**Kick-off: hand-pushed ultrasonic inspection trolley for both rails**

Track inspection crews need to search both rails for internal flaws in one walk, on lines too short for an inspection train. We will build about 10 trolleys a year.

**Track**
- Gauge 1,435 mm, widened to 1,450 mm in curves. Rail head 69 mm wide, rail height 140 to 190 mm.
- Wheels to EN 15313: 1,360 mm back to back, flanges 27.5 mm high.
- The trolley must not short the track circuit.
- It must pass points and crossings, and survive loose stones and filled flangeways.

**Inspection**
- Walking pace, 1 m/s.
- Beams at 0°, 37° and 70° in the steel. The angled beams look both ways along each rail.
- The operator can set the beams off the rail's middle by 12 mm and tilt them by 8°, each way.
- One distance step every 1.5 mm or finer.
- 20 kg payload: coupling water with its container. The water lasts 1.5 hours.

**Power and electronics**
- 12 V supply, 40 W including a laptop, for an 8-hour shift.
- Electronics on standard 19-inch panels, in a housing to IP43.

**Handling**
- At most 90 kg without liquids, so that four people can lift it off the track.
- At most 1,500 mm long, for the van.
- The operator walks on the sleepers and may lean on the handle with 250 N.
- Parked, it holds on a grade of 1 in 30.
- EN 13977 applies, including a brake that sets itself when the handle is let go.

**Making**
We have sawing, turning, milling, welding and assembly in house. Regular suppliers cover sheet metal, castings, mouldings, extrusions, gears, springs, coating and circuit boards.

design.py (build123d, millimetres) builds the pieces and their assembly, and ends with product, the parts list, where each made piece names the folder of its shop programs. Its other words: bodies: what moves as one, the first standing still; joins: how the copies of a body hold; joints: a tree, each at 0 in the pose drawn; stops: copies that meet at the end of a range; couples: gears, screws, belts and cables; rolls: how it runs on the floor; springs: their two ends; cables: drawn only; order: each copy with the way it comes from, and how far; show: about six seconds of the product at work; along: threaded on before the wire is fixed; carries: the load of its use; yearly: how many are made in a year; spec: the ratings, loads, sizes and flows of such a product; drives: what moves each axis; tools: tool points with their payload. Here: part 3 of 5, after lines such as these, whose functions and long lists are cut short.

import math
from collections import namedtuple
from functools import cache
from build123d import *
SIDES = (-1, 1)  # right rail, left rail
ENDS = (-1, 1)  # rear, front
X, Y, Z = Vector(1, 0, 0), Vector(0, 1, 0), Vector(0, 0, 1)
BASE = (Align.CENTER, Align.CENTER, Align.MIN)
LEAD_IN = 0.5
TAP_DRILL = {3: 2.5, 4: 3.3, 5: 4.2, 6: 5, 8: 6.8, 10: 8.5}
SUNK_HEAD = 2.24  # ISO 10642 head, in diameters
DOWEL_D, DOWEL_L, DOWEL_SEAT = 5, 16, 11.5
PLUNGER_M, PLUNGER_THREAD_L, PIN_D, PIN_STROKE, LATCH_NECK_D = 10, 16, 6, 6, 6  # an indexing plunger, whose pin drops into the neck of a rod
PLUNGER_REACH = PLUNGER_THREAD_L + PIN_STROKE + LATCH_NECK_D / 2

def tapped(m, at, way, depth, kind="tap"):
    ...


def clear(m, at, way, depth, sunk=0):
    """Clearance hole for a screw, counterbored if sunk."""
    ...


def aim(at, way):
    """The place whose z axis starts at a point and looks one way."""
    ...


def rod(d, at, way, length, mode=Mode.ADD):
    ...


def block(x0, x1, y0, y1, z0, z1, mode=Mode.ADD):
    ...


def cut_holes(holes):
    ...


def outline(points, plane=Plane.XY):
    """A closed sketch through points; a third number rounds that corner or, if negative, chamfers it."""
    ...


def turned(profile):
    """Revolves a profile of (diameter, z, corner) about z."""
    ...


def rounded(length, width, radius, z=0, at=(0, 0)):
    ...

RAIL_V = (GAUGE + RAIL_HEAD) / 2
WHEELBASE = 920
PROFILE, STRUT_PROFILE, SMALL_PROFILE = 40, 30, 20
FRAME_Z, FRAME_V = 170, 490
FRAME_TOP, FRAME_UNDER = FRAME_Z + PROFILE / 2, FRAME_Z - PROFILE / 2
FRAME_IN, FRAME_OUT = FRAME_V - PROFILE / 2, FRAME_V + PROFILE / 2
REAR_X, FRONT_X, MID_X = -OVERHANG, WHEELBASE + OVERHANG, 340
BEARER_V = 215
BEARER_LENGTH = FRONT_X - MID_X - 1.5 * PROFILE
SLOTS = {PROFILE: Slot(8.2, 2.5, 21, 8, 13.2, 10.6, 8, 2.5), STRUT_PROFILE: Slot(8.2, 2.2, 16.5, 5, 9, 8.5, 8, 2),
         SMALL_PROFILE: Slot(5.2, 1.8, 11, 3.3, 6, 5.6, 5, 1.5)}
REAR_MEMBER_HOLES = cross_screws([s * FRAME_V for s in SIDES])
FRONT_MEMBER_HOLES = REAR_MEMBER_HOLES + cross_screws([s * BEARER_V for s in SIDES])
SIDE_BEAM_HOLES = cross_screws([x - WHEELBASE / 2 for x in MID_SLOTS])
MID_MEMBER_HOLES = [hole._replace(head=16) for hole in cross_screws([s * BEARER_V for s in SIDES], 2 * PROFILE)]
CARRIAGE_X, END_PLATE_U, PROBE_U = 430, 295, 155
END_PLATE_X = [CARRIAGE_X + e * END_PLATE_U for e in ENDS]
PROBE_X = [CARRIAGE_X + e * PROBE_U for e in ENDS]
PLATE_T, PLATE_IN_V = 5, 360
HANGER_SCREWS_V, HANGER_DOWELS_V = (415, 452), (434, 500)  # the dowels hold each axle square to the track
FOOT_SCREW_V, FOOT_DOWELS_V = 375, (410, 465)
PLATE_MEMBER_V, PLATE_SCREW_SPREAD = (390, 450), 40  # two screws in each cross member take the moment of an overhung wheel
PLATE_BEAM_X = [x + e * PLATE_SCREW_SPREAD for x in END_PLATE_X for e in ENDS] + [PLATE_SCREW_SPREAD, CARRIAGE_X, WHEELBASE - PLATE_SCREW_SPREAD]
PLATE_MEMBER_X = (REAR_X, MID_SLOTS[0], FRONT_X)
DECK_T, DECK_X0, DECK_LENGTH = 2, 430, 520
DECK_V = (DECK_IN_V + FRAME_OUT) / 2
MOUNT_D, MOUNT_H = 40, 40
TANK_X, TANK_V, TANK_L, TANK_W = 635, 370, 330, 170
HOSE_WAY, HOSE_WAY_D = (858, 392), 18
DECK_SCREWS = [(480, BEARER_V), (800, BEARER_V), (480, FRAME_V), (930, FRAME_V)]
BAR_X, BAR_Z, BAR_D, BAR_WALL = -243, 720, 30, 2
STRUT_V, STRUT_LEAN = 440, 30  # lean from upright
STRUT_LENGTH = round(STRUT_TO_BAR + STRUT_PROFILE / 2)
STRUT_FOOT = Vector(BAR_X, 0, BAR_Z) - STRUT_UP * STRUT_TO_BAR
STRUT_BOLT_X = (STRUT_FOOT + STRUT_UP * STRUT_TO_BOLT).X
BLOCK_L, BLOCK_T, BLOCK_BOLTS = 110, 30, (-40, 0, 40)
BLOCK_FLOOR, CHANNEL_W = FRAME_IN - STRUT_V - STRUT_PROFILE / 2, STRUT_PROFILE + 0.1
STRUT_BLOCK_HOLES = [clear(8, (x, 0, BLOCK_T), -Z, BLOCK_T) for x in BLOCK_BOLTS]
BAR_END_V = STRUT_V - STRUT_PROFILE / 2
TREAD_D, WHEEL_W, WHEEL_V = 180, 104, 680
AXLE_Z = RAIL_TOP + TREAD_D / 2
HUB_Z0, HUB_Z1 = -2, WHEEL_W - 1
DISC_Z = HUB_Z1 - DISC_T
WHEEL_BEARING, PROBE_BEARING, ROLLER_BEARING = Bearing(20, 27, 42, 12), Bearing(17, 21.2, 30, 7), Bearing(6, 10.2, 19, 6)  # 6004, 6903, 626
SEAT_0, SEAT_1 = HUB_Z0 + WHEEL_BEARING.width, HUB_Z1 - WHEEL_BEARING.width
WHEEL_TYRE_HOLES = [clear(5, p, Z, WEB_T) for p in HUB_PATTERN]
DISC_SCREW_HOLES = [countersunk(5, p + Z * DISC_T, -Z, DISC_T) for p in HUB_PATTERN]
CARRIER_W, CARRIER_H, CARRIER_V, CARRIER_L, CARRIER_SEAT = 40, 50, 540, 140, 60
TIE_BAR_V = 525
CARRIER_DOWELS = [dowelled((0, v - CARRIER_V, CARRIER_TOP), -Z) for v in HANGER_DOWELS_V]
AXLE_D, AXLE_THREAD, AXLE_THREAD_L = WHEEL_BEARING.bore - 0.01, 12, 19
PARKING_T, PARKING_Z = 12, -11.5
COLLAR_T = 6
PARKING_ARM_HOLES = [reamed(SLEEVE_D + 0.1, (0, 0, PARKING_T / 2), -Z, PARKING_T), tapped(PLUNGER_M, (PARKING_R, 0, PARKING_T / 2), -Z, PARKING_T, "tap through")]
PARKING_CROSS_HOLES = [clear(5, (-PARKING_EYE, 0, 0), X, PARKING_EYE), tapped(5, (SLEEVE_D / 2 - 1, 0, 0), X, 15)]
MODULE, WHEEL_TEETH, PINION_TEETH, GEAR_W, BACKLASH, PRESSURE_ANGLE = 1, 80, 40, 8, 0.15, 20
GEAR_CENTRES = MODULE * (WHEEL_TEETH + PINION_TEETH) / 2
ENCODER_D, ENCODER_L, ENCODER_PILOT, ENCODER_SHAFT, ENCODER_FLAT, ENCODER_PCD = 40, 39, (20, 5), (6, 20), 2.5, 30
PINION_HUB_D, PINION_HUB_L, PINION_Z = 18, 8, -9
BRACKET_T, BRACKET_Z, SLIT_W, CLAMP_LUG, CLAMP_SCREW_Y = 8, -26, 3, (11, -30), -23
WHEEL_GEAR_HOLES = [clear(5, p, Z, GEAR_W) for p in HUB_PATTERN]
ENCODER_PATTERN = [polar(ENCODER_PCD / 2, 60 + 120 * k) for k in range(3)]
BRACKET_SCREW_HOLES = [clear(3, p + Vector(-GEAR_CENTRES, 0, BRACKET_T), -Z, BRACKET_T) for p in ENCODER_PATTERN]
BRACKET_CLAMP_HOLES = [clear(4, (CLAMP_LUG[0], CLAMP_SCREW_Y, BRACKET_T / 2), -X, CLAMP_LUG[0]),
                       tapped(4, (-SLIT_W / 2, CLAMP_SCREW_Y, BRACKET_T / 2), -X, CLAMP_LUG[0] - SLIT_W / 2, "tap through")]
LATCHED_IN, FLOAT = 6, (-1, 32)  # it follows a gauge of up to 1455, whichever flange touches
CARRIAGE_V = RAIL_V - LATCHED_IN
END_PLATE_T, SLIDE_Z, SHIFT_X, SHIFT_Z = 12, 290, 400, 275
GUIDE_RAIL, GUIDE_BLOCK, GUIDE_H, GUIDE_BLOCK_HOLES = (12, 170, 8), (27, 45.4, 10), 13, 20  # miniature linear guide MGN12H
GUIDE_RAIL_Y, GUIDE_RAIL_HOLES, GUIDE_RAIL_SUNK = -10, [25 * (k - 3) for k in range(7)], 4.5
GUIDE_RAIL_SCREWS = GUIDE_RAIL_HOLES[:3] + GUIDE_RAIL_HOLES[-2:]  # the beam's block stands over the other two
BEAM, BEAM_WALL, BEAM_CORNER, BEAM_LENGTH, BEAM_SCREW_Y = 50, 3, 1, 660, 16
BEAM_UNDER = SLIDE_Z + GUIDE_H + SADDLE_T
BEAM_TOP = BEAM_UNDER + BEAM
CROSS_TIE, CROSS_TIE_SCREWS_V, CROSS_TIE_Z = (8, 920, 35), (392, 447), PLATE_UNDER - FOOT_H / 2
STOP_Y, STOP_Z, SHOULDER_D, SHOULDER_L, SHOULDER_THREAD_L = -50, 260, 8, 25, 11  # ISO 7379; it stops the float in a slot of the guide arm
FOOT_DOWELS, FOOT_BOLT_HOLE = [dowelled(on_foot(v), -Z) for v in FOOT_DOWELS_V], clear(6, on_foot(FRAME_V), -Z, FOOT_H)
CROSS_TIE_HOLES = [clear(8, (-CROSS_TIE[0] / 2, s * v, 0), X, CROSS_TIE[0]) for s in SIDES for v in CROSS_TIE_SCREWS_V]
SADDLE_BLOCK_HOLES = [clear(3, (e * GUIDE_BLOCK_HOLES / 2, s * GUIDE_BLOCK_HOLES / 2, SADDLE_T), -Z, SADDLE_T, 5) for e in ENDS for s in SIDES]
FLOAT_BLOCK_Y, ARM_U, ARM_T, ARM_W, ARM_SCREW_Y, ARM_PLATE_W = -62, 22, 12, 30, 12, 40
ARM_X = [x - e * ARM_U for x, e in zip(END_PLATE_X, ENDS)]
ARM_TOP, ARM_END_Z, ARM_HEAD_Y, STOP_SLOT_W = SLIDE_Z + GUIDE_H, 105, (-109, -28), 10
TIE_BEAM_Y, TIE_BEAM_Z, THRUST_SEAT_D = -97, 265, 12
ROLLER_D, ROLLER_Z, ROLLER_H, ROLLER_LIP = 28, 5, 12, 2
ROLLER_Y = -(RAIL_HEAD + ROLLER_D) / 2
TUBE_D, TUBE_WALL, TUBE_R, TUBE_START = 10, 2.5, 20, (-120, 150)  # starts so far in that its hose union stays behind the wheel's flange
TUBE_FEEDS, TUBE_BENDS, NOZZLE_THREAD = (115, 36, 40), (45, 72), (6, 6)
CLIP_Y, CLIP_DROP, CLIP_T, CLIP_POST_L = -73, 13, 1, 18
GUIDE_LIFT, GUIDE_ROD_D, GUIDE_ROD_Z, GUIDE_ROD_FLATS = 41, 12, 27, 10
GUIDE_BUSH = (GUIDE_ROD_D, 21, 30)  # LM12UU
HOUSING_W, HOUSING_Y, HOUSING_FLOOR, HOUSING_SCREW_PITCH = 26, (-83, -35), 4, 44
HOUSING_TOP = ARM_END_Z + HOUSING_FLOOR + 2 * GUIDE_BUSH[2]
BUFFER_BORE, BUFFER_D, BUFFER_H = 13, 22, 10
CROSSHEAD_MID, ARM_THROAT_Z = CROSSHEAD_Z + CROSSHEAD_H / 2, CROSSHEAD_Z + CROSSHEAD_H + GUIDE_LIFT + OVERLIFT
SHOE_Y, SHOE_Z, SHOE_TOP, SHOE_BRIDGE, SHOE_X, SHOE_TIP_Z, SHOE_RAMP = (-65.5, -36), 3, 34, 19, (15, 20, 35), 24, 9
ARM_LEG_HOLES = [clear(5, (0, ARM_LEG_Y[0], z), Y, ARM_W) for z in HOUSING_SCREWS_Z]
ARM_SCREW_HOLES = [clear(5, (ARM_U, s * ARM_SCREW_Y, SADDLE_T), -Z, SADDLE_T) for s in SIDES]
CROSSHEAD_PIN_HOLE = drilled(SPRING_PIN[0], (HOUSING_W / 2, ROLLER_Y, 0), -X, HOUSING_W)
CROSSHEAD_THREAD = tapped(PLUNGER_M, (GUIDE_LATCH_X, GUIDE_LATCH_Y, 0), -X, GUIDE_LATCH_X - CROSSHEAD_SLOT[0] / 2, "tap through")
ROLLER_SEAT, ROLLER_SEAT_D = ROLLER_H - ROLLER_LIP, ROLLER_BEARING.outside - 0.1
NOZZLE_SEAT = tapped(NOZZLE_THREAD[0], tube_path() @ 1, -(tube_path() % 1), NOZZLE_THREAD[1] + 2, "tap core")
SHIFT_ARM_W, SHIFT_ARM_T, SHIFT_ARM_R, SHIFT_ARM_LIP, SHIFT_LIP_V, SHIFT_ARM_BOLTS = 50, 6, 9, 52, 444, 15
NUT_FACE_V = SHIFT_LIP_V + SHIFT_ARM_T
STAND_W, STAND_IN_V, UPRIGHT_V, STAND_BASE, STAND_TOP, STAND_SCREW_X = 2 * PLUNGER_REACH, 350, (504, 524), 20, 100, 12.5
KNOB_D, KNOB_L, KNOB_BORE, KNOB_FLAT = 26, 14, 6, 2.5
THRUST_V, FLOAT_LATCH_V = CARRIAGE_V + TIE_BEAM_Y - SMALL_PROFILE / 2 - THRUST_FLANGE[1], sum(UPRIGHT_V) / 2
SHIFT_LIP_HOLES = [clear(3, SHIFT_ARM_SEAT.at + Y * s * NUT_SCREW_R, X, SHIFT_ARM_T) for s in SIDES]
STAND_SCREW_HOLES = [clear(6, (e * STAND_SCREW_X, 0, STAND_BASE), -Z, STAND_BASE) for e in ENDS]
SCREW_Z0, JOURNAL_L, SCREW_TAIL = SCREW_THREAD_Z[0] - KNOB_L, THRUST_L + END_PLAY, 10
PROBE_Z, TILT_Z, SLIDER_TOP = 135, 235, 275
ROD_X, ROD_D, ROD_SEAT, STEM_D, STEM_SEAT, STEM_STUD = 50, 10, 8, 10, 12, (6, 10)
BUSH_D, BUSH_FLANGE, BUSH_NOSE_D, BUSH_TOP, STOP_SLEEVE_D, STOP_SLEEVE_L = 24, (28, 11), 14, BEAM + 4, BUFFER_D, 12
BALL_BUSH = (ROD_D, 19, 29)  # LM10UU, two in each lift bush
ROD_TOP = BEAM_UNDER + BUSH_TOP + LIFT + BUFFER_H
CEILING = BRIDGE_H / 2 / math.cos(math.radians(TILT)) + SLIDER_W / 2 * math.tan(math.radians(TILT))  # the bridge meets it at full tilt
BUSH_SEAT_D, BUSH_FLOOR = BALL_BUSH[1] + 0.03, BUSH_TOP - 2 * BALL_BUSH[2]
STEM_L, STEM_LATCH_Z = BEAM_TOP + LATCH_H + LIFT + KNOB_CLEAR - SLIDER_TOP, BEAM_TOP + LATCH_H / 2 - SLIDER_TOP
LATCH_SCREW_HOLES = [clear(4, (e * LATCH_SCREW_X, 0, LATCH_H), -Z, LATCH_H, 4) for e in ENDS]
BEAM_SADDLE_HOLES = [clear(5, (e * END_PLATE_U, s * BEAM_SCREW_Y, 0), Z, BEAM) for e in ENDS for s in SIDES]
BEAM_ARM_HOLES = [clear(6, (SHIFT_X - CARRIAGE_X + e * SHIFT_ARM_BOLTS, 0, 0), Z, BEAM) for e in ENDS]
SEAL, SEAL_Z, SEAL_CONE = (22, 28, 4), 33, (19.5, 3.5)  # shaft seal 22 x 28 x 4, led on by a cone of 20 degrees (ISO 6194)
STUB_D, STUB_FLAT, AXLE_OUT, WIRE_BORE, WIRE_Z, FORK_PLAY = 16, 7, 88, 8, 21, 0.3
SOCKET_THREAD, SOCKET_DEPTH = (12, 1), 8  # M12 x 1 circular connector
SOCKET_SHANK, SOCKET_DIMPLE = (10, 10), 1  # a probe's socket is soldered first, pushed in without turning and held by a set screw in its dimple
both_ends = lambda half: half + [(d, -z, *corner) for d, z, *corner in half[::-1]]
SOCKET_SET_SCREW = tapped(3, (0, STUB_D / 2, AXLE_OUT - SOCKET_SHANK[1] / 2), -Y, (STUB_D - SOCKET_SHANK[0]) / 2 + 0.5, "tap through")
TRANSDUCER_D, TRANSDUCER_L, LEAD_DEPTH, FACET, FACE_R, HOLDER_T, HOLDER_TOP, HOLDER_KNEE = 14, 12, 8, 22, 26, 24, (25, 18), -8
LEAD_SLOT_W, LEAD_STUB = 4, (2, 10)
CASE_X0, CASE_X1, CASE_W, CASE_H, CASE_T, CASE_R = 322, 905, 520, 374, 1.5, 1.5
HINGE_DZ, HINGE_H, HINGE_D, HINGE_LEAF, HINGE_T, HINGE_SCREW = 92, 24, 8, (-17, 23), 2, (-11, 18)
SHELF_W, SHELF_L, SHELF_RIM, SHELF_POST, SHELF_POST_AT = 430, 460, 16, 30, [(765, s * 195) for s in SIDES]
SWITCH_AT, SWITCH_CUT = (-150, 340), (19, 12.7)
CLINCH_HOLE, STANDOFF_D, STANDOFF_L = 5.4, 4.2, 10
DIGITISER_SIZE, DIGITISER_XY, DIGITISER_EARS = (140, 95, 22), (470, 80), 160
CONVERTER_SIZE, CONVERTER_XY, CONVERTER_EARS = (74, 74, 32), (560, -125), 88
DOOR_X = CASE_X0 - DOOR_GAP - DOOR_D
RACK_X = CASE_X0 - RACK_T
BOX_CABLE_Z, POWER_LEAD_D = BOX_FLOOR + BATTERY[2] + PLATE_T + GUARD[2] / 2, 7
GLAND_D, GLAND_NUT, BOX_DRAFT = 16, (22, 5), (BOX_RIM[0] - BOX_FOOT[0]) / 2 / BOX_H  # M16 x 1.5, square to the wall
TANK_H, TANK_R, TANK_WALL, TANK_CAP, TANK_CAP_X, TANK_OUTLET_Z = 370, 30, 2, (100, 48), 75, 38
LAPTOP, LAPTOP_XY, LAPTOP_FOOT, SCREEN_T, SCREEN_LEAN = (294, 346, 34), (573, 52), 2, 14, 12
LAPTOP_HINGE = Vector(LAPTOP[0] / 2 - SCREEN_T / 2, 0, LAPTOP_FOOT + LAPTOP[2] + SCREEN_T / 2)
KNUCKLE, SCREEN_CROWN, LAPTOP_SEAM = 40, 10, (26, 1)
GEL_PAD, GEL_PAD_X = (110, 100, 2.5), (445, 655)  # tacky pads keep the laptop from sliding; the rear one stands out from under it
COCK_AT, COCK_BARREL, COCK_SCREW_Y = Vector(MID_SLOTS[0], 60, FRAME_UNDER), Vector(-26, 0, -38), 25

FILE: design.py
def make_canister():
    with BuildPart() as tank:
        Box(TANK_L, TANK_W, TANK_H, align=BASE)
        fillet(tank.edges().filter_by(lambda edge: edge.center().Z > 1), TANK_R)
        rod(TANK_CAP[0] - 12, (TANK_CAP_X, 0, TANK_H - 20), Z, 20 + TANK_CAP[1] + 8)
        rod(16, (TANK_L / 2 - 5, HOSE_WAY[1] - TANK_V, TANK_OUTLET_Z), X, 12)
        rod(8, (TANK_L / 2, HOSE_WAY[1] - TANK_V, TANK_OUTLET_Z), X, 22)
        with BuildSketch(Plane.XZ):
            with Locations((-85, TANK_H)):
                RectangleRounded(125, 84, 18)
            with Locations((-85, TANK_H + 11)):
                RectangleRounded(85, 26, 10, mode=Mode.SUBTRACT)
        extrude(amount=15, both=True)
        extrude(rounded(TANK_L - 2 * TANK_WALL, TANK_W - 2 * TANK_WALL, TANK_R, TANK_WALL), amount=TANK_H - TANK_R, mode=Mode.SUBTRACT)
        extrude(rounded(TANK_L - 2 * TANK_R, TANK_W - 2 * TANK_R, 5, TANK_WALL), amount=TANK_H - 2 * TANK_WALL, mode=Mode.SUBTRACT)
        rod(TANK_CAP[0] - 22, (TANK_CAP_X, 0, TANK_H - 30), Z, 200, Mode.SUBTRACT)
        rod(5.5, (TANK_L / 2 - 10, HOSE_WAY[1] - TANK_V, TANK_OUTLET_Z), X, 40, Mode.SUBTRACT)
    return tank.part


def make_canister_cap():
    d, h = TANK_CAP
    with BuildPart() as cap:
        turned([(2, h), (d, h, 5), (d, 0), (d - 12, 0), (d - 12, h - 4), (2, h - 4)])
    return cap.part


def make_laptop_base():
    length, width, height = LAPTOP
    top = LAPTOP_FOOT + height
    with BuildPart() as base:
        extrude(rounded(length, width, 10, LAPTOP_FOOT), amount=height)
        fillet(base.edges().filter_by(Plane.XY), 4)
        with BuildSketch(Plane.XY.offset(LAPTOP_SEAM[0])):  # the seam between its shells
            RectangleRounded(length + 2, width + 2, 10)
            RectangleRounded(length - 2 * LAPTOP_SEAM[1], width - 2 * LAPTOP_SEAM[1], 9, mode=Mode.SUBTRACT)
        extrude(amount=LAPTOP_SEAM[1], mode=Mode.SUBTRACT)
        with GridLocations(length - 50, width - 50, 2, 2):
            Cylinder(8, LAPTOP_FOOT, align=BASE)
        block(-35, 85, -145, 145, top - 3, top, Mode.SUBTRACT)  # keyboard
        with Locations((25, 0, top - 3)):
            with GridLocations(19.5, 19, 6, 15):
                Box(16, 16, 2.5, align=BASE)
        block(-105, -55, -35, 35, top - 1, top, Mode.SUBTRACT)  # touch pad and its keys
        block(-126, -109, -35, 35, top - 1, top, Mode.SUBTRACT)
        block(-90, 40, -width / 2, -width / 2 + 1, 10, 24, Mode.SUBTRACT)  # drive bay
        for s in SIDES:
            rod(SCREEN_T, LAPTOP_HINGE + Y * s * (width / 2 - 10), -s * Y, KNUCKLE)
            block(LAPTOP_HINGE.X - SCREEN_T / 2, LAPTOP_HINGE.X + 2, s * (width / 2 - 10), s * (width / 2 - 10 - KNUCKLE), top - 4, LAPTOP_HINGE.Z)
        rod(6, LAPTOP_HINGE - Y * (width / 2 - 10), Y, width - 20, Mode.SUBTRACT)
    return base.part


def make_laptop_lid():
    """Upright over its hinge line, with the screen toward -x."""
    length, width, _ = LAPTOP
    between, top = width - 20 - 2 * KNUCKLE - 0.4, length - SCREEN_T / 2
    with BuildPart() as lid:
        with BuildSketch(Plane.YZ) as shell:
            with BuildLine():
                Polyline((-width / 2, top - SCREEN_CROWN), (-width / 2, SCREEN_T + 1), (width / 2, SCREEN_T + 1), (width / 2, top - SCREEN_CROWN))
                ThreePointArc((width / 2, top - SCREEN_CROWN), (0, top), (-width / 2, top - SCREEN_CROWN))
            make_face()
            fillet(shell.vertices(), 8)
        extrude(amount=SCREEN_T / 2, both=True)
        block(-SCREEN_T / 2, SCREEN_T / 2, -between / 2, between / 2, 0, 2 * SCREEN_T)
        rod(SCREEN_T, (0, -between / 2, 0), Y, between)
        rod(5.9, (0, -between / 2 - 20, 0), Y, between + 40)
        block(-SCREEN_T / 2, -SCREEN_T / 2 + 2, -152, 152, 36, 264, Mode.SUBTRACT)
    return lid.part


def make_gel_pad():
    with BuildPart() as pad:
        extrude(rounded(*GEL_PAD[:2], 10), amount=GEL_PAD[2])
    return pad.part


# ---------------------------------------------------------------- other bought units
def end_cap(cell, peg):
    with BuildPart() as cap:
        extrude(rounded(cell, cell, SLOTS[cell].corner), amount=3)
        rod(TAP_DRILL[8] + 0.1, (0, 0, 0), -Z, peg)  # over the ribs of its peg
    return cap.part


def make_beam_plug():
    with BuildPart() as plug:
        extrude(rounded(BEAM, BEAM, BEAM_CORNER), amount=3)
        extrude(rounded(BEAM - 2 * BEAM_WALL + 0.1, BEAM - 2 * BEAM_WALL + 0.1, 3), amount=-12)  # over its ribs
        extrude(rounded(BEAM - 2 * BEAM_WALL - 4, BEAM - 2 * BEAM_WALL - 4, 1), amount=-12, mode=Mode.SUBTRACT)
    return plug.part


SLOT_NUT = (20, 14, 8)  # length, width, depth under the profile's face


@cache
def slot_nut(m):
    """For slot 8, which runs along x; the profile's face is z = 0."""
    length, width, depth = SLOT_NUT
    with BuildPart() as nut:
        block(-length / 2, length / 2, -width / 2, width / 2, -depth, -SLOTS[PROFILE].lip)
        block(-length / 2, length / 2, -4, 4, -depth, -1)
        rod(m, (0, 0, 0), -Z, depth, Mode.SUBTRACT)
    return nut.part


def make_guide_rail():
    with BuildPart() as rail:
        Box(*GUIDE_RAIL, align=BASE)
        for e in ENDS:
            block(e * (GUIDE_RAIL[0] / 2 - 1), e * GUIDE_RAIL[0], -GUIDE_RAIL[1], GUIDE_RAIL[1], 4.5, 6.5, Mode.SUBTRACT)
        cut_holes([clear(3, (0, y, GUIDE_RAIL[2]), -Z, GUIDE_RAIL[2], GUIDE_RAIL_SUNK) for y in GUIDE_RAIL_HOLES])
    return rail.part


GUIDE_BLOCK_THREADS = [tapped(3, (e * GUIDE_BLOCK_HOLES / 2, s * GUIDE_BLOCK_HOLES / 2, GUIDE_H), -Z, 3.5, "tap core") for e in ENDS for s in SIDES]


def make_guide_block():
    half, (width, length, height) = GUIDE_RAIL[0] / 2, GUIDE_BLOCK
    channel = [(half + 0.03, 0), (half + 0.03, 4.53), (half - 0.97, 4.53), (half - 0.97, 6.47), (half + 0.03, 6.47), (half + 0.03, GUIDE_RAIL[2] + 0.03)]
    with BuildPart() as runner:
        block(-width / 2, width / 2, -length / 2, length / 2, GUIDE_H - height, GUIDE_H)
        extrude(outline(channel + [(-x, z) for x, z in channel[::-1]], Plane.XZ), amount=length, both=True, mode=Mode.SUBTRACT)
        cut_holes(GUIDE_BLOCK_THREADS)
    return runner.part


ENCODER_THREADS = [tapped(3, p, -Z, 6, "tap core") for p in ENCODER_PATTERN]


def make_encoder():
    with BuildPart() as body:
        rod(ENCODER_D, (0, 0, 0), -Z, ENCODER_L)
        rod(ENCODER_PILOT[0] - 0.03, (0, 0, 0), Z, ENCODER_PILOT[1])
        rod(ENCODER_SHAFT[0] + 0.05, (0, 0, -20), Z, 40, Mode.SUBTRACT)
        cut_holes(ENCODER_THREADS)
    return body.part


def make_encoder_shaft():
    with BuildPart() as shaft:
        rod(ENCODER_SHAFT[0] - 0.02, (0, 0, -20), Z, 20 + ENCODER_SHAFT[1])
        block(ENCODER_FLAT, 5, -5, 5, ENCODER_SHAFT[1] - 10, ENCODER_SHAFT[1], Mode.SUBTRACT)
    return shaft.part


PLUNGER_NECK, PIN_COLLAR_D, PIN_COLLAR_Z = 14, 7.5, (2, 4)


def make_plunger():
    """Its shoulder is z = 0. A spring inside drives the pin out toward -z; turned a quarter, the knob rests in the pulled position."""
    bore, chamber, back = PIN_D + 0.05, PIN_COLLAR_D + 0.1, PIN_COLLAR_Z[1] + PIN_STROKE
    with BuildPart() as body:
        turned([(0, PLUNGER_NECK), *shank(PLUNGER_M, PLUNGER_THREAD_L, PLUNGER_NECK)])
        extrude(hexagon(13), amount=6)
        rod(bore, (0, 0, PLUNGER_NECK), -Z, PLUNGER_NECK + PLUNGER_THREAD_L, Mode.SUBTRACT)
        rod(chamber, (0, 0, PIN_COLLAR_Z[0]), Z, back - PIN_COLLAR_Z[0], Mode.SUBTRACT)
    return body.part


def make_plunger_pin():
    with BuildPart() as pin:
        turned([(0, PLUNGER_NECK), *shank(PIN_D, PLUNGER_THREAD_L + PIN_STROKE, PLUNGER_NECK)])
        rod(PIN_COLLAR_D, (0, 0, PIN_COLLAR_Z[0]), Z, PIN_COLLAR_Z[1] - PIN_COLLAR_Z[0])
        turned(mushroom(21, 16, PLUNGER_NECK))
    return pin.part


def mushroom(d, height, z=0):
    return [(0, z), (12, z), (12, z + height - 10), (d, z + height - 6, 1), (d, z + height, 4), (0, z + height)]


def make_lift_knob():
    with BuildPart() as knob:
        turned(mushroom(25, 18))
        rod(STEM_STUD[0], (0, 0, 0), Z, STEM_STUD[1] + 2, Mode.SUBTRACT)
    return knob.part


def make_shoulder_screw():
    with BuildPart() as screw:
        turned([(0, 5.5), (13, 5.5, -0.5), (13, 0), (SHOULDER_D - 0.04, 0), (SHOULDER_D - 0.04, -SHOULDER_L), (6, -SHOULDER_L), (6, -SHOULDER_L - SHOULDER_THREAD_L, -0.6),
                (0, -SHOULDER_L - SHOULDER_THREAD_L)])
        hex_socket(4, 5.5, 3)
    return screw.part


def make_clip_post():
    with BuildPart() as spacer:
        extrude(hexagon(7), amount=CLIP_POST_L)
        turned([(0, 0), *shank(4, 8)])
        rod(4, (0, 0, CLIP_POST_L), -Z, 10, Mode.SUBTRACT)
    return spacer.part


def make_tube_clip():
    """The tube runs along x; the tab lies on z = 0, under it."""
    r = TUBE_D / 2 + CLIP_T
    with BuildPart() as clip:
        rod(2 * r, (-6, 0, r), X, 12)
        block(-6, 6, -CLIP_DROP - 6, 0, 0, 2 * CLIP_T)
        rod(TUBE_D, (-6, 0, r), X, 12, Mode.SUBTRACT)
        cut_holes([clear(4, (0, -CLIP_DROP), Z, 2 * CLIP_T)])
    return clip.part


def make_grommet():
    groove, lip, top, under = DECK_T / 2, DECK_T / 2 + 2, HOSE_WAY_D + 5, HOSE_WAY_D + 2
    return revolved((11, -lip), (under, -lip, -1), (under, -groove), (HOSE_WAY_D, -groove), (HOSE_WAY_D, groove), (top, groove), (top, lip, 0.8), (11, lip))


UNION_D, UNION_HALF, UNION_GRIP_D = 17, 17, TUBE_D - 0.2
JET_D = 0.8  # the canister's head drives a jet of 3 to 2 m/s, about 1 ml a second; two of them empty it in over two hours


def make_hose_union():
    """The water tube is pushed in on the -z side, the hose on the other."""
    return revolved(*both_ends([(UNION_D, UNION_HALF, -1), (UNION_GRIP_D, UNION_HALF), (UNION_GRIP_D, 1), (TUBE_D - 2 * TUBE_WALL, 1)]))


def make_nozzle():
    m, length = NOZZLE_THREAD
    with BuildPart() as nozzle:
        turned([(0, 12), (4, 12), (9, 6), (9, 0), *shank(m, length)])
        extrude(hexagon(10), amount=6)
        rod(m / 2, (0, 0, -length), Z, length + 8, Mode.SUBTRACT)
        rod(JET_D, (0, 0, 0), Z, 12, Mode.SUBTRACT)
    return nozzle.part


def make_cable_clip():
    """Two leads run along y under its bridge."""
    with BuildPart() as clip:
        block(-14, 14, -10, 10, 0, 1.5)
        block(-10, 10, -4, 4, 1.5, 10.5)
        block(-8.5, 8.5, -4, 4, 1.5, 9, Mode.SUBTRACT)
    return clip.part


def make_transducer():
    with BuildPart() as transducer:
        turned([(0, 0), (TRANSDUCER_D, 0, -0.5), (TRANSDUCER_D, -TRANSDUCER_L, -0.5), (0, -TRANSDUCER_L)])
        rod(LEAD_STUB[0], (0, 0, -LEAD_DEPTH), Y, LEAD_STUB[1])
    return transducer.part


def make_shaft_seal():
    bore, outside, width = SEAL[0], SEAL[1] + 0.2, SEAL[2]  # its rubber coat is larger than the seat
    with BuildPart() as seal:
        turned([(outside, 0), (outside, width), (bore + 1.5, width), (bore - 0.3, 1.2), (bore + 1, 0), (bore + 2.5, 0), (bore + 2.5, 2.5), (outside - 2, 2.5), (outside - 2, 0)])
    return seal.part


def make_filler_plug():
    with BuildPart() as plug:
        turned([(0, 3.5), (9, 3.5, -0.5), (9, 0), (5, 0), (5, -8, -0.5), (0, -8)])
        hex_socket(3, 3.5, 2.5)
    return plug.part


def make_fill_valve():
    with BuildPart() as valve:
        turned([(0, 8.5), (6, 8.5, -0.5), (6, 5), (0, 5)])
        extrude(hexagon(8), amount=5)
        turned([(0, 0), *shank(5, 4)])
        rod(2, (0, 0, 8.5), -Z, 4, Mode.SUBTRACT)
    return valve.part


SOCKET_HEX, SOCKET_NOSE, PLUG_D_OUT, PLUG_ELBOW, PLUG_TAIL = 5, 9, 20, 32, 38


def make_socket():
    with BuildPart() as socket:
        rod(SOCKET_THREAD[0], (0, 0, -SOCKET_DEPTH), Z, SOCKET_DEPTH + SOCKET_HEX + SOCKET_NOSE)
        extrude(hexagon(17), amount=SOCKET_HEX)
    return socket.part


def make_probe_socket():
    # bearings and circlips pass over its collar; the O-ring on its shank is not drawn
    d, length = SOCKET_SHANK[0] - 0.04, SOCKET_SHANK[1]
    with BuildPart() as socket:
        turned([(0, -length), (d, -length, -LEAD_IN), (d, 0), (STUB_D, 0), (STUB_D, SOCKET_HEX, -LEAD_IN), (SOCKET_THREAD[0], SOCKET_HEX),
                (SOCKET_THREAD[0], SOCKET_HEX + SOCKET_NOSE), (0, SOCKET_HEX + SOCKET_NOSE)])
        rod(SOCKET_SET_SCREW.d + 0.1, (0, SOCKET_SHANK[0] / 2, -length / 2), -Y, SOCKET_DIMPLE, Mode.SUBTRACT)
    return socket.part

def make_elbow_plug():
    """Screws onto a socket from z = 0; its lead leaves along +y."""
    with BuildPart() as plug:
        turned([(0, PLUG_ELBOW + 10), (PLUG_D_OUT - 1, PLUG_ELBOW + 10, 5), (PLUG_D_OUT - 1, 16), (PLUG_D_OUT - 4, 16), (PLUG_D_OUT - 4, 13), (PLUG_D_OUT, 13, -0.5), (PLUG_D_OUT, 0, -0.5),
                (SOCKET_THREAD[0], 0), (SOCKET_THREAD[0], SOCKET_NOSE + 1), (0, SOCKET_NOSE + 1)])
        rod(15, (0, 0, PLUG_ELBOW), Y, PLUG_TAIL - 10)
        rod(11, (0, 0, PLUG_ELBOW), Y, PLUG_TAIL)
    return plug.part


def make_rubber_mount():
    with BuildPart() as mount:
        turned([(0, -10), (8, -10, -0.6), (8, 0), (MOUNT_D, 0), (MOUNT_D, MOUNT_H), (8, MOUNT_H), (8, MOUNT_H - 10), (0, MOUNT_H - 10)])
    return mount.part


def hinge_half(leaf, screw, knuckles):
    """The pin is the z axis; the leaves lie toward +y."""
    y = HINGE_D / 2 + 0.5
    with BuildPart() as half:
        block(math.copysign(y, leaf), leaf, y - HINGE_T, y, -HINGE_H / 2, HINGE_H / 2)
        for z0, z1 in knuckles:
            rod(HINGE_D, (0, 0, z0), Z, z1 - z0)
            block(math.copysign(1, leaf), leaf, y - HINGE_T, y, z0, z1)
        if leaf > 0:
            rod(3, (0, 0, -HINGE_H / 2), Z, HINGE_H)
        else:
            rod(3.1, (0, 0, -HINGE_H / 2), Z, HINGE_H, Mode.SUBTRACT)
        cut_holes([clear(3, (screw, 0, 0), Y, y)])
    return half.part


def make_hinge_base():
    return hinge_half(HINGE_LEAF[1], HINGE_SCREW[1], [(-HINGE_H / 2, -HINGE_H / 4), (HINGE_H / 4, HINGE_H / 2)])


def make_hinge_leaf():
    return hinge_half(HINGE_LEAF[0], HINGE_SCREW[0], [(-HINGE_H / 4 + 0.1, HINGE_H / 4 - 0.1)])


DOOR_SCREW_L, DOOR_SPACER = 30, (5.3, 10, RACK_X - DOOR_X - CASE_T)  # the screw clamps the door through the spacer


def make_door_screw():
    with BuildPart() as screw:
        turned([(0, 8), (16, 8, -1), (16, 0), (5, 0), (5, -DOOR_SCREW_L, -0.6), (0, -DOOR_SCREW_L)])
    return screw.part


def make_shelf_post():
    with BuildPart() as spacer:
        extrude(hexagon(8), amount=SHELF_POST)
        rod(4, (0, 0, 0), Z, SHELF_POST, Mode.SUBTRACT)
    return spacer.part


def make_digitiser():
    with BuildPart() as case:
        extrude(rounded(*DIGITISER_SIZE[:2], 4), amount=DIGITISER_SIZE[2])
        extrude(rounded(DIGITISER_EARS + 14, 40, 4), amount=2)
        cut_holes([clear(4, (e * DIGITISER_EARS / 2, 0), Z, 2) for e in ENDS])
    return case.part


def make_converter():
    with BuildPart() as case:
        extrude(rounded(*CONVERTER_SIZE[:2], 4), amount=CONVERTER_SIZE[2])
        extrude(rounded(30, CONVERTER_EARS + 14, 4), amount=2)
        cut_holes([clear(4, (0, s * CONVERTER_EARS / 2), Z, 2) for s in SIDES])
    return case.part


def make_main_switch():
    with BuildPart() as switch:
        block(-10.5, 10.5, -7.5, 7.5, 0, 2)
        extrude(outline([(-8.3, 2), (8.3, 2), (8.3, 5), (-8.3, 3)], Plane.XZ), amount=5, both=True)
        block(-SWITCH_CUT[0] / 2, SWITCH_CUT[0] / 2, -SWITCH_CUT[1] / 2, SWITCH_CUT[1] / 2, -11, 0)
        for e in ENDS:
            block(e * 3.1, e * 3.9, -2.4, 2.4, -17.1, -11)
    return switch.part


# The cock's plug turns the inlet to the upper gallery, which feeds the front tubes, or to the lower one for the rear tubes
BARB_L, COCK_BORE, COCK_GALLERY, COCK_PLUG_END, COCK_COLLAR_X = 14, 5, 9, 6, -8
COCK_BARBS = [(Vector(0, s * 30, e * COCK_GALLERY), s * Y) for s in SIDES for e in ENDS] + [(Vector(13, 0, 0), X)]  # the last is the inlet


def make_cock():
    with BuildPart() as body:
        block(-30, 12, -COCK_SCREW_Y - 10, COCK_SCREW_Y + 10, -5, 0)
        block(-30, -22, -25, 25, COCK_BARREL.Z, -5)
        rod(30, COCK_BARREL - Y * 30, Y, 60)
        rod(18, COCK_BARREL, -X, 18)
        for at, way in COCK_BARBS:
            rod(8, COCK_BARREL + at, way, BARB_L)
            rod(COCK_BORE, COCK_BARREL + at + way * BARB_L, -way, BARB_L + at.dot(way), Mode.SUBTRACT)
        rod(COCK_BORE, COCK_BARREL - Z * COCK_GALLERY, Z, 2 * COCK_GALLERY, Mode.SUBTRACT)
        rod(10.02, COCK_BARREL + X * COCK_PLUG_END, -X, COCK_PLUG_END + 18, Mode.SUBTRACT)
        rod(14.2, COCK_BARREL + X * COCK_COLLAR_X, -X, 4.1, Mode.SUBTRACT)
        cut_holes([clear(6, (0, s * COCK_SCREW_Y), -Z, 5) for s in SIDES])
    return body.part


def make_cock_lever():
    with BuildPart() as lever:
        rod(10, X * COCK_PLUG_END, -X, COCK_PLUG_END + 22)
        rod(14, X * COCK_COLLAR_X, -X, 4)
        rod(COCK_BORE + 0.5, X * COCK_PLUG_END, -X, COCK_PLUG_END + 3, Mode.SUBTRACT)
        rod(COCK_BORE, (0, 0, 0), -Y, 5, Mode.SUBTRACT)  # lies between the galleries when shut
        with BuildSketch(Plane.YZ.offset(-18.2)):
            with Locations((8, 0)):
                SlotOverall(40, 14)
        extrude(amount=-12)
    return lever.part


# ---------------------------------------------------------------- standard parts
CAP_HEAD = {3: 5.5, 4: 7, 5: 8.5, 6: 10, 8: 13}
BUTTON_HEAD = {3: 5.7, 4: 7.6, 5: 9.5, 6: 10.5, 8: 14}
KEY = {3: 2, 4: 2.5, 5: 3, 6: 4, 8: 5}
NUTS = {3: (5.5, 2.4), 4: (7, 3.2), 5: (8, 4.7), 6: (10, 5.2), 12: (18, 9.6)}
WASHERS = {5: (5.3, 10, 1), 6: (6.4, 12, 1.6), 8: (8.4, 16, 1.6)}
SPRING_WASHER, THICK_WASHER = (8.4, 18, 2), (5.3, 15, 2)
BRIDGE_WASHER = (9, 28, 3)  # spans a strut's slot and bears on its corners


def hexagon(flats, z=0):
    with BuildSketch(Plane.XY.offset(z)) as sketch:
        RegularPolygon(flats / 2, 6, major_radius=False)
    return sketch.sketch


def hex_socket(flats, top, depth):
    extrude(hexagon(flats, top), amount=-depth, mode=Mode.SUBTRACT)


def shank(m, length, top=0):
    return [(m, top), (m, -length, -min(0.12 * m, 0.6)), (0, -length)]


@cache
def cap_screw(m, length):
    with BuildPart() as screw:
        turned([(0, m), (CAP_HEAD[m], m, -0.09 * m), (CAP_HEAD[m], 0), *shank(m, length)])
        hex_socket(KEY[m] + (1 if m > 4 else 0.5), m, 0.55 * m)
    return screw.part


@cache
def button_screw(m, length):
    d, h = BUTTON_HEAD[m], 0.55 * m
    with BuildPart() as screw:
        with BuildSketch(Plane.XZ):
            with BuildLine():
                Polyline((0.22 * d, h), (0, h), (0, 0), (d / 2, 0), (d / 2, 0.15 * h))
                ThreePointArc((d / 2, 0.15 * h), (0.39 * d, 0.63 * h), (0.22 * d, h))
            make_face()
        revolve(axis=Axis.Z)
        turned([(0, 0), *shank(m, length)])
        hex_socket(KEY[m], h, 0.6 * h)
    return screw.part


@cache
def sunk_screw(m, length):
    with BuildPart() as screw:
        turned([(0, 0), (SUNK_HEAD * m, 0), *shank(m, length, -(SUNK_HEAD - 1) * m / 2)])
        hex_socket(KEY[m], 0, 0.44 * m)
    return screw.part


@cache
def set_screw(m, length, socket=True):
    with BuildPart() as screw:
        turned([(0, 0), *shank(m, length)])
        if socket:
            hex_socket(m / 2, 0, 2)
    return screw.part


@cache
def nut(m, flats=None, height=None, collar=0):
    flats, height = flats or NUTS[m][0], height or NUTS[m][1]
    with BuildPart() as body:
        extrude(hexagon(flats), amount=height)
        if collar:
            rod(0.94 * flats, (0, 0, height), Z, collar)
        rod(m, (0, 0, 0), Z, height + collar, Mode.SUBTRACT)
    return body.part


def make_dome_nut():
    flats, height = NUTS[AXLE_THREAD]
    with BuildPart() as body:
        turned([(0, 0), (17.1, 0), (17.1, 24, 8.4), (0, 24)])
        extrude(hexagon(flats), amount=height)
        rod(AXLE_THREAD, (0, 0, 0), Z, 14.4, Mode.SUBTRACT)
    return body.part


@cache
def revolved(*profile):
    with BuildPart() as body:
        turned(list(profile))
    return body.part


def collar(bore, outside, height):
    return revolved((bore, 0), (outside, 0), (outside, height), (bore, height))


def washer(m):
    return collar(*WASHERS[m])


def inner_ring(bearing):
    return collar(bearing.bore, bearing.land, bearing.width)


def outer_ring(bearing):
    return collar(bearing.land + 0.1, bearing.outside, bearing.width)


def dowel(length=DOWEL_L):
    return revolved((0, 0), (DOWEL_D, 0, -LEAD_IN), (DOWEL_D, length, -LEAD_IN), (0, length))


def circlip(size):
    """As it sits in its groove, with its gap toward +y."""
    r = size.groove / 2
    with BuildPart() as clip:
        with BuildSketch():
            with Locations((0, -size.back / 4)):
                Circle(r + 0.75 * size.back)
            with Locations([(e * (size.lug / 2 + 1), r) for e in ENDS]):
                RectangleRounded(size.lug, 2 * size.lug - 2, 1.5)
            with Locations([(e * (size.lug / 2 + 1), r + size.lug / 2 - 0.8) for e in ENDS]):
                Circle(size.eye / 2, mode=Mode.SUBTRACT)
            Circle(r, mode=Mode.SUBTRACT)
            Rectangle(2, 2 * r, align=(Align.CENTER, Align.MIN), mode=Mode.SUBTRACT)
        extrude(amount=size.thickness)
    return clip.part


def make_gland():
    with BuildPart() as gland:
        turned([(0, -8), (GLAND_D, -8), (GLAND_D, 0), (15.2, 0), (15.2, 5.5), (21.2, 5.5), (21.2, 25, 4), (0, 25)])
        extrude(hexagon(19), amount=3.5)
        rod(POWER_LEAD_D, (0, 0, -8), Z, 33, Mode.SUBTRACT)
    return gland.part


def make_clinch_nut():
    return revolved((4, -0.9), (CLINCH_HOLE, -0.9), (CLINCH_HOLE, 0), (7.9, 0), (7.9, 2), (4, 2))


# ---------------------------------------------------------------- where every copy stands
def frame(at, x, z):
    return Plane(origin=at, x_dir=x, z_dir=z).location


def beside(s, x, v, z):
    """On one side of the track, with y outward."""
    return Pos(x, s * v, z) * Rot(0, 0, 90 - 90 * s)


def outward(s, x, v, z):
    """On one side of the track, with z outward and y up."""
    return frame((x, s * v, z), -s * X, s * Y)


def heads(places, holes, lift=0):
    """Where screw heads bear at the mouths of holes, over a washer of that thickness."""
    return [place * aim(h.at + h.way * (h.sunk - lift), -h.way) for place in places for h in holes]


def tails(places, holes, lift=0):
    """The same at the far ends of through holes."""
    return [place * aim(h.at + h.way * (h.depth + lift), h.way) for place in places for h in holes]


def each(places, *moves):
    return [place * move for place in places for move in moves]


FLIP = Rot(0, 180, 0)
CORNERS = [(s, e) for s in SIDES for e in ENDS]  # right rear, right front, left rear, left front
of_end = lambda e, pair: pair[e > 0]
AT = {}

AT["Rear member"] = [frame((REAR_X, 0, FRAME_Z), -X, Y)]
AT["Front member"] = [frame((FRONT_X, 0, FRAME_Z), X, Y)]
AT["Mid member"] = [frame((MID_X, 0, FRAME_Z), -X, Y)]
AT["Side beam"] = [frame((WHEELBASE / 2, s * FRAME_V, FRAME_Z), s * Y, X) for s in SIDES]
AT["Deck bearer"] = [frame((FRONT_X - (PROFILE + BEARER_LENGTH) / 2, s * BEARER_V, FRAME_Z), Y, X) for s in SIDES]
AT["Frame screw"] = heads(AT["Side beam"], SIDE_BEAM_HOLES) + heads(AT["Rear member"], REAR_MEMBER_HOLES) + heads(AT["Front member"], FRONT_MEMBER_HOLES)
AT["Bearer screw"] = heads(AT["Mid member"], MID_MEMBER_HOLES)
AT["Side plate"] = [Pos(0, s * FRAME_V, FRAME_UNDER - PLATE_T / 2) * Rot(90 - 90 * s, 0, 0) for s in SIDES]
AT["Beam slot nut"] = [frame((x, s * FRAME_V, FRAME_UNDER), X, -Z) for s in SIDES for x in PLATE_BEAM_X]
AT["Member slot nut"] = [frame((x, s * v, FRAME_UNDER), Y, -Z) for x in PLATE_MEMBER_X for s in SIDES for v in PLATE_MEMBER_V]
AT["Cock slot nut"] = [frame(COCK_AT + Y * s * COCK_SCREW_Y, Y, -Z) for s in SIDES]
AT["Plate screw"] = each(AT["Beam slot nut"] + AT["Member slot nut"], Pos(0, 0, PLATE_T))
AT["Deck"] = [Pos(DECK_X0, s * DECK_V, FRAME_TOP + DECK_T / 2) * Rot(90 - 90 * s, 0, 0) for s in SIDES]
AT["Grommet"] = [Pos(*HOSE_WAY, FRAME_TOP + DECK_T / 2)]
AT["Deck slot nut"] = [Pos(x, s * v, FRAME_TOP) for s in SIDES for x, v in DECK_SCREWS]
AT["Deck screw"] = each(AT["Deck slot nut"], Pos(0, 0, DECK_T))

AT["Strut"] = [Pos(STRUT_FOOT + Y * s * STRUT_V) * Rot(0, -STRUT_LEAN, 0) for s in SIDES]
STRUT_BLOCKS = [frame((STRUT_BOLT_X, s * FRAME_IN, FRAME_Z), s * X, -s * Y) for s in SIDES]
AT["Right strut block"], AT["Left strut block"] = STRUT_BLOCKS[:1], STRUT_BLOCKS[1:]
AT["Strut slot nut"] = each(STRUT_BLOCKS, *[Pos(x, 0, 0) for x in BLOCK_BOLTS])
AT["Block bolt"] = heads(STRUT_BLOCKS, STRUT_BLOCK_HOLES[::2])
AT["Strut washer"] = each(STRUT_BLOCKS, Pos(0, 0, BLOCK_FLOOR + STRUT_PROFILE))
AT["Strut bolt"] = each(AT["Strut washer"], Pos(0, 0, BRIDGE_WASHER[2]))
AT["Handle bar"] = [aim((BAR_X, 0, BAR_Z), Y)]
AT["Handle plug"] = [aim((BAR_X, s * BAR_END_V, BAR_Z), -s * Y) for s in SIDES]
AT["Handle washer"] = [aim((BAR_X, s * (BAR_END_V + STRUT_PROFILE), BAR_Z), s * Y) for s in SIDES]
AT["Handle bolt"] = each(AT["Handle washer"], Pos(0, 0, BRIDGE_WASHER[2]))
AT["End cap"] = [aim((x, s * FRAME_OUT, FRAME_Z), s * Y) for x in (REAR_X, FRONT_X) for s in SIDES]
AT["Strut cap"] = each(AT["Strut"], Pos(0, 0, STRUT_LENGTH))

WHEELS = [outward(s, of_end(e, (0, WHEELBASE)), WHEEL_V, AXLE_Z) for s, e in CORNERS]
for name in ("Wheel tyre", "Wheel hub", "Stub axle", "Axle sleeve", "Bearing spacer"):
    AT[name] = WHEELS
AT["Axle carrier"] = [beside(s, of_end(e, (0, WHEELBASE)), CARRIER_V, AXLE_Z) for s, e in CORNERS]
AT["Carrier screw"] = [Pos(of_end(e, (0, WHEELBASE)), s * v, FRAME_UNDER) for s, e in CORNERS for v in HANGER_SCREWS_V]
AT["Carrier dowel"] = heads(AT["Axle carrier"], CARRIER_DOWELS, -DOWEL_SEAT)
AT["Tie bar"] = [aim((WHEELBASE / 2, s * TIE_BAR_V, AXLE_Z), X) for s in SIDES]
AT["Axle screw"] = [aim((of_end(e, (0, WHEELBASE)) + e * CARRIER_W / 2, s * TIE_BAR_V, AXLE_Z), e * X) for s, e in CORNERS]
AT["Wheel disc"] = each(WHEELS, Pos(0, 0, DISC_Z))
AT["Disc screw"] = heads(AT["Wheel disc"], DISC_SCREW_HOLES)
AT["Web screw"] = heads(WHEELS[:3], WHEEL_TYRE_HOLES)
AT["Wheel bearing inner"] = AT["Wheel bearing outer"] = each(WHEELS, Pos(0, 0, SEAT_0) * FLIP, Pos(0, 0, SEAT_1))
AT["Axle collar"] = each(WHEELS, Pos(0, 0, HUB_Z1))
AT["Axle nut"] = each(AT["Axle collar"], Pos(0, 0, COLLAR_T))
AT["Wheel gear"] = each(WHEELS[3:], Pos(0, 0, -GEAR_W))
AT["Gear screw"] = heads(AT["Wheel gear"], WHEEL_GEAR_HOLES)
AT["Encoder bracket"] = each(WHEELS[3:], Pos(0, 0, BRACKET_Z) * Rot(0, 0, 180))
AT["Bracket screw"] = heads(AT["Encoder bracket"], BRACKET_CLAMP_HOLES[:1])
AT["Encoder"] = each(AT["Encoder bracket"], Pos(-GEAR_CENTRES, 0, 0))
AT["Encoder screw"] = heads(AT["Encoder bracket"], BRACKET_SCREW_HOLES)
AT["Encoder shaft"] = each(AT["Encoder"], Rot(0, 0, -90 + 180 / PINION_TEETH))
AT["Encoder pinion"] = each(AT["Encoder shaft"], Pos(0, 0, PINION_Z - BRACKET_Z))
AT["Pinion set screw"] = each(AT["Encoder pinion"], aim((ENCODER_FLAT + 6, 0, -PINION_HUB_L / 2), X))
AT["Parking arm"] = [place * Pos(0, 0, PARKING_Z) * Rot(0, 0, 90 + 90 * s) for place, s in zip(WHEELS[::2], SIDES)]
AT["Parking arm screw"] = heads(AT["Parking arm"], PARKING_CROSS_HOLES[:1])
AT["Parking plunger"] = tails(AT["Parking arm"], PARKING_ARM_HOLES[1:])
AT["Parking pin"] = each(AT["Parking plunger"], Pos(0, 0, PIN_STROKE))

AT["End plate"] = [beside(s, of_end(e, END_PLATE_X), RAIL_V, SLIDE_Z) for s, e in CORNERS]
AT["Foot screw"] = [Pos(of_end(e, END_PLATE_X), s * FOOT_SCREW_V, FRAME_UNDER) for s, e in CORNERS]
AT["Foot slot nut"] = [frame((of_end(e, END_PLATE_X), s * FRAME_V, FRAME_UNDER), X, -Z) for s, e in CORNERS]
AT["Foot bolt"] = tails(AT["End plate"], [FOOT_BOLT_HOLE])
AT["Foot dowel"] = heads(AT["End plate"], FOOT_DOWELS, -DOWEL_SEAT)
AT["Cross tie"] = [Pos(END_PLATE_X[1] - (END_PLATE_T + CROSS_TIE[0]) / 2, 0, CROSS_TIE_Z)]
AT["Cross tie screw"] = heads(AT["Cross tie"], CROSS_TIE_HOLES)
AT["Stop screw"] = [aim((of_end(e, END_PLATE_X) - e * (END_PLATE_T / 2 + SHOULDER_L), s * (RAIL_V + STOP_Y), STOP_Z), -e * X) for s, e in CORNERS]
AT["Guide rail"] = each(AT["End plate"], Pos(0, GUIDE_RAIL_Y, 0))
AT["Rail screw"] = each(AT["Guide rail"], *[Pos(0, y, GUIDE_RAIL[2] - GUIDE_RAIL_SUNK) for y in GUIDE_RAIL_SCREWS])
AT["Guide block"] = each(AT["End plate"], Pos(0, -LATCHED_IN, 0))
AT["Saddle"] = each(AT["Guide block"], Pos(0, 0, GUIDE_H))
AT["Saddle screw"] = heads(AT["Saddle"], SADDLE_BLOCK_HOLES)


def on_arm(s, e, y, z, thickness=ARM_T):
    """On the face of a guide arm, or of its housing, toward its end plate, with y up."""
    return frame((of_end(e, ARM_X) + e * thickness / 2, s * (CARRIAGE_V + y), z), e * Y, e * X)


AT["Float block"] = each(AT["Guide block"], Pos(0, FLOAT_BLOCK_Y, 0))
AT["Arm plate"] = [Pos(place.position + Z * GUIDE_H) * Rot(0, 0, 90 + 90 * e) for place, (s, e) in zip(AT["Float block"], CORNERS)]
AT["Float block screw"], AT["Arm screw"] = heads(AT["Arm plate"], SADDLE_BLOCK_HOLES), heads(AT["Arm plate"], ARM_SCREW_HOLES)
AT["Guide arm"] = AT["Guide housing"] = [beside(s, of_end(e, ARM_X), CARRIAGE_V, 0) for s, e in CORNERS]
AT["Tie beam"] = [frame((CARRIAGE_X, s * (CARRIAGE_V + TIE_BEAM_Y), TIE_BEAM_Z), Z, X) for s in SIDES]
AT["Tie beam screw"] = [on_arm(s, e, TIE_BEAM_Y, TIE_BEAM_Z + k * SMALL_PROFILE / 2) for s, e in CORNERS for k in ENDS]
AT["Clip post"] = [on_arm(s, e, CLIP_Y, TUBE_START[1] - CLIP_DROP, HOUSING_W) for s, e in CORNERS]
AT["Tube clip"] = each(AT["Clip post"], Pos(0, CLIP_DROP, CLIP_POST_L))
AT["Clip screw"] = each(AT["Tube clip"], Pos(0, -CLIP_DROP, 2 * CLIP_T))
AT["Water tube"] = [beside(s, of_end(e, ARM_X) + e * (HOUSING_W / 2 + CLIP_POST_L + CLIP_T + TUBE_D / 2), CARRIAGE_V + TUBE_START[0], TUBE_START[1]) for s, e in CORNERS]
AT["Hose union"] = each(AT["Water tube"], aim((0, -1, 0), -Y))
AT["Nozzle"] = heads(AT["Water tube"], [NOZZLE_SEAT])
AT["Housing screw"] = heads(AT["Guide arm"], ARM_LEG_HOLES)
AT["Guide bush"] = each(AT["Guide housing"], *[Pos(0, ROLLER_Y, ARM_END_Z + HOUSING_FLOOR + k * GUIDE_BUSH[2]) for k in range(2)])
AT["Guide buffer"] = each(AT["Guide housing"], Pos(0, ROLLER_Y, HOUSING_TOP))
AT["Guide shoe"] = each(AT["Guide arm"], Pos(0, 0, GUIDE_LIFT))
AT["Guide rod"], AT["Guide spring"], AT["Guide roller"] = (each(AT["Guide shoe"], Pos(0, ROLLER_Y, z)) for z in (GUIDE_ROD_Z, SHOE_TOP, ROLLER_Z))
AT["Crosshead"] = [place * Pos(0, 0, CROSSHEAD_MID) * Rot(0, 90 + 90 * s * e, 0) for place, (s, e) in zip(AT["Guide shoe"], CORNERS)]
AT["Crosshead pin"] = heads(AT["Crosshead"], [CROSSHEAD_PIN_HOLE], -HOUSING_W)
AT["Guide plunger"] = AT["Guide pin"] = heads(AT["Crosshead"], [CROSSHEAD_THREAD])
AT["Roller spacer"] = each(AT["Guide roller"], Pos(0, 0, ROLLER_SEAT))
AT["Roller bearing inner"] = AT["Roller bearing outer"] = each(AT["Roller spacer"], FLIP)
AT["Roller screw"] = each(AT["Roller bearing inner"], Pos(0, 0, ROLLER_BEARING.width))

AT["Probe beam"] = [Pos(CARRIAGE_X, s * CARRIAGE_V, BEAM_UNDER) for s in SIDES]
AT["Beam plug"] = each(AT["Probe beam"], *[aim((e * BEAM_LENGTH / 2, 0, BEAM / 2), e * X) for e in ENDS])
AT["Beam washer"] = tails(AT["Probe beam"], BEAM_SADDLE_HOLES)
AT["Beam screw"] = tails(AT["Probe beam"], BEAM_SADDLE_HOLES, WASHERS[5][2])
AT["Beam sleeve"] = each(AT["Probe beam"], *[Pos(h.at) for h in BEAM_SADDLE_HOLES + BEAM_ARM_HOLES])
AT["Arm washer"] = tails(AT["Probe beam"], BEAM_ARM_HOLES)
AT["Arm bolt"] = tails(AT["Probe beam"], BEAM_ARM_HOLES, WASHERS[6][2])
AT["Arm nut"] = heads(AT["Probe beam"], BEAM_ARM_HOLES, SHIFT_ARM_T)
AT["Shift arm"] = [frame((SHIFT_X, s * (CARRIAGE_V + BEAM / 2), BEAM_UNDER), -s * Y, -Z) for s in SIDES]
AT["Shift nut"] = [outward(s, SHIFT_X, NUT_FACE_V, SHIFT_Z) for s in SIDES]
AT["Nut screw"] = tails(AT["Shift arm"], SHIFT_LIP_HOLES)
AT["Shift stand"] = [beside(s, SHIFT_X, FRAME_V, FRAME_TOP) for s in SIDES]
AT["Stand screw"] = heads(AT["Shift stand"], STAND_SCREW_HOLES)
AT["Stand slot nut"] = each(AT["Shift stand"], *[Pos(e * STAND_SCREW_X, 0, 0) for e in ENDS])
AT["Thrust bush"] = [outward(s, SHIFT_X, THRUST_V, SHIFT_Z) for s in SIDES]
AT["Float spring"] = [outward(s, SHIFT_X, UPRIGHT_V[1], SHIFT_Z) for s in SIDES]
AT["Float plunger"] = AT["Float pin"] = [aim((SHIFT_X - PLUNGER_REACH, s * FLOAT_LATCH_V, SHIFT_Z), -X) for s in SIDES]
AT["Shift screw"] = each(AT["Thrust bush"], Rot(0, 0, 90))
AT["Shift knob"] = each(AT["Shift screw"], Pos(0, 0, SCREW_Z0))
AT["Knob set screw"] = each(AT["Shift knob"], aim((KNOB_FLAT + 10, 0, KNOB_L / 2), X))
AT["Tail washer"] = each(AT["Shift screw"], Pos(0, 0, JOURNAL_L))
AT["Tail nut"] = each(AT["Tail washer"], Pos(0, 0, THICK_WASHER[2]))

over_rail = lambda z, xs=(0,): [Pos(of_end(e, PROBE_X) + x, s * CARRIAGE_V, z) for s, e in CORNERS for x in xs]
RODS_X = [e * ROD_X for e in ENDS]
AT["Lift bush"] = over_rail(BEAM_UNDER, RODS_X)
AT["Ball bush"] = each(AT["Lift bush"], *[Pos(0, 0, BUSH_FLOOR + k * BALL_BUSH[2]) for k in range(2)])
AT["Lift spring"] = over_rail(SLIDER_TOP, RODS_X)
AT["Lift rod"] = over_rail(SLIDER_TOP - ROD_SEAT, RODS_X)
AT["Bush circlip"] = over_rail(BEAM_TOP, RODS_X)
AT["Lift buffer"], AT["Stop sleeve"] = over_rail(ROD_TOP - BUFFER_H, RODS_X), over_rail(ROD_TOP, RODS_X)
AT["Sleeve screw"] = each(AT["Stop sleeve"], Pos(0, 0, STOP_SLEEVE_L))
AT["Rod screw"] = each(over_rail(TILT_Z + CEILING, RODS_X), FLIP)
AT["Lift stem"], AT["Lift knob"] = over_rail(SLIDER_TOP), over_rail(SLIDER_TOP + STEM_L)
AT["Latch block"] = [beside(s, of_end(e, PROBE_X), CARRIAGE_V, BEAM_TOP) for s, e in CORNERS]
AT["Latch screw"] = heads(AT["Latch block"], LATCH_SCREW_HOLES)
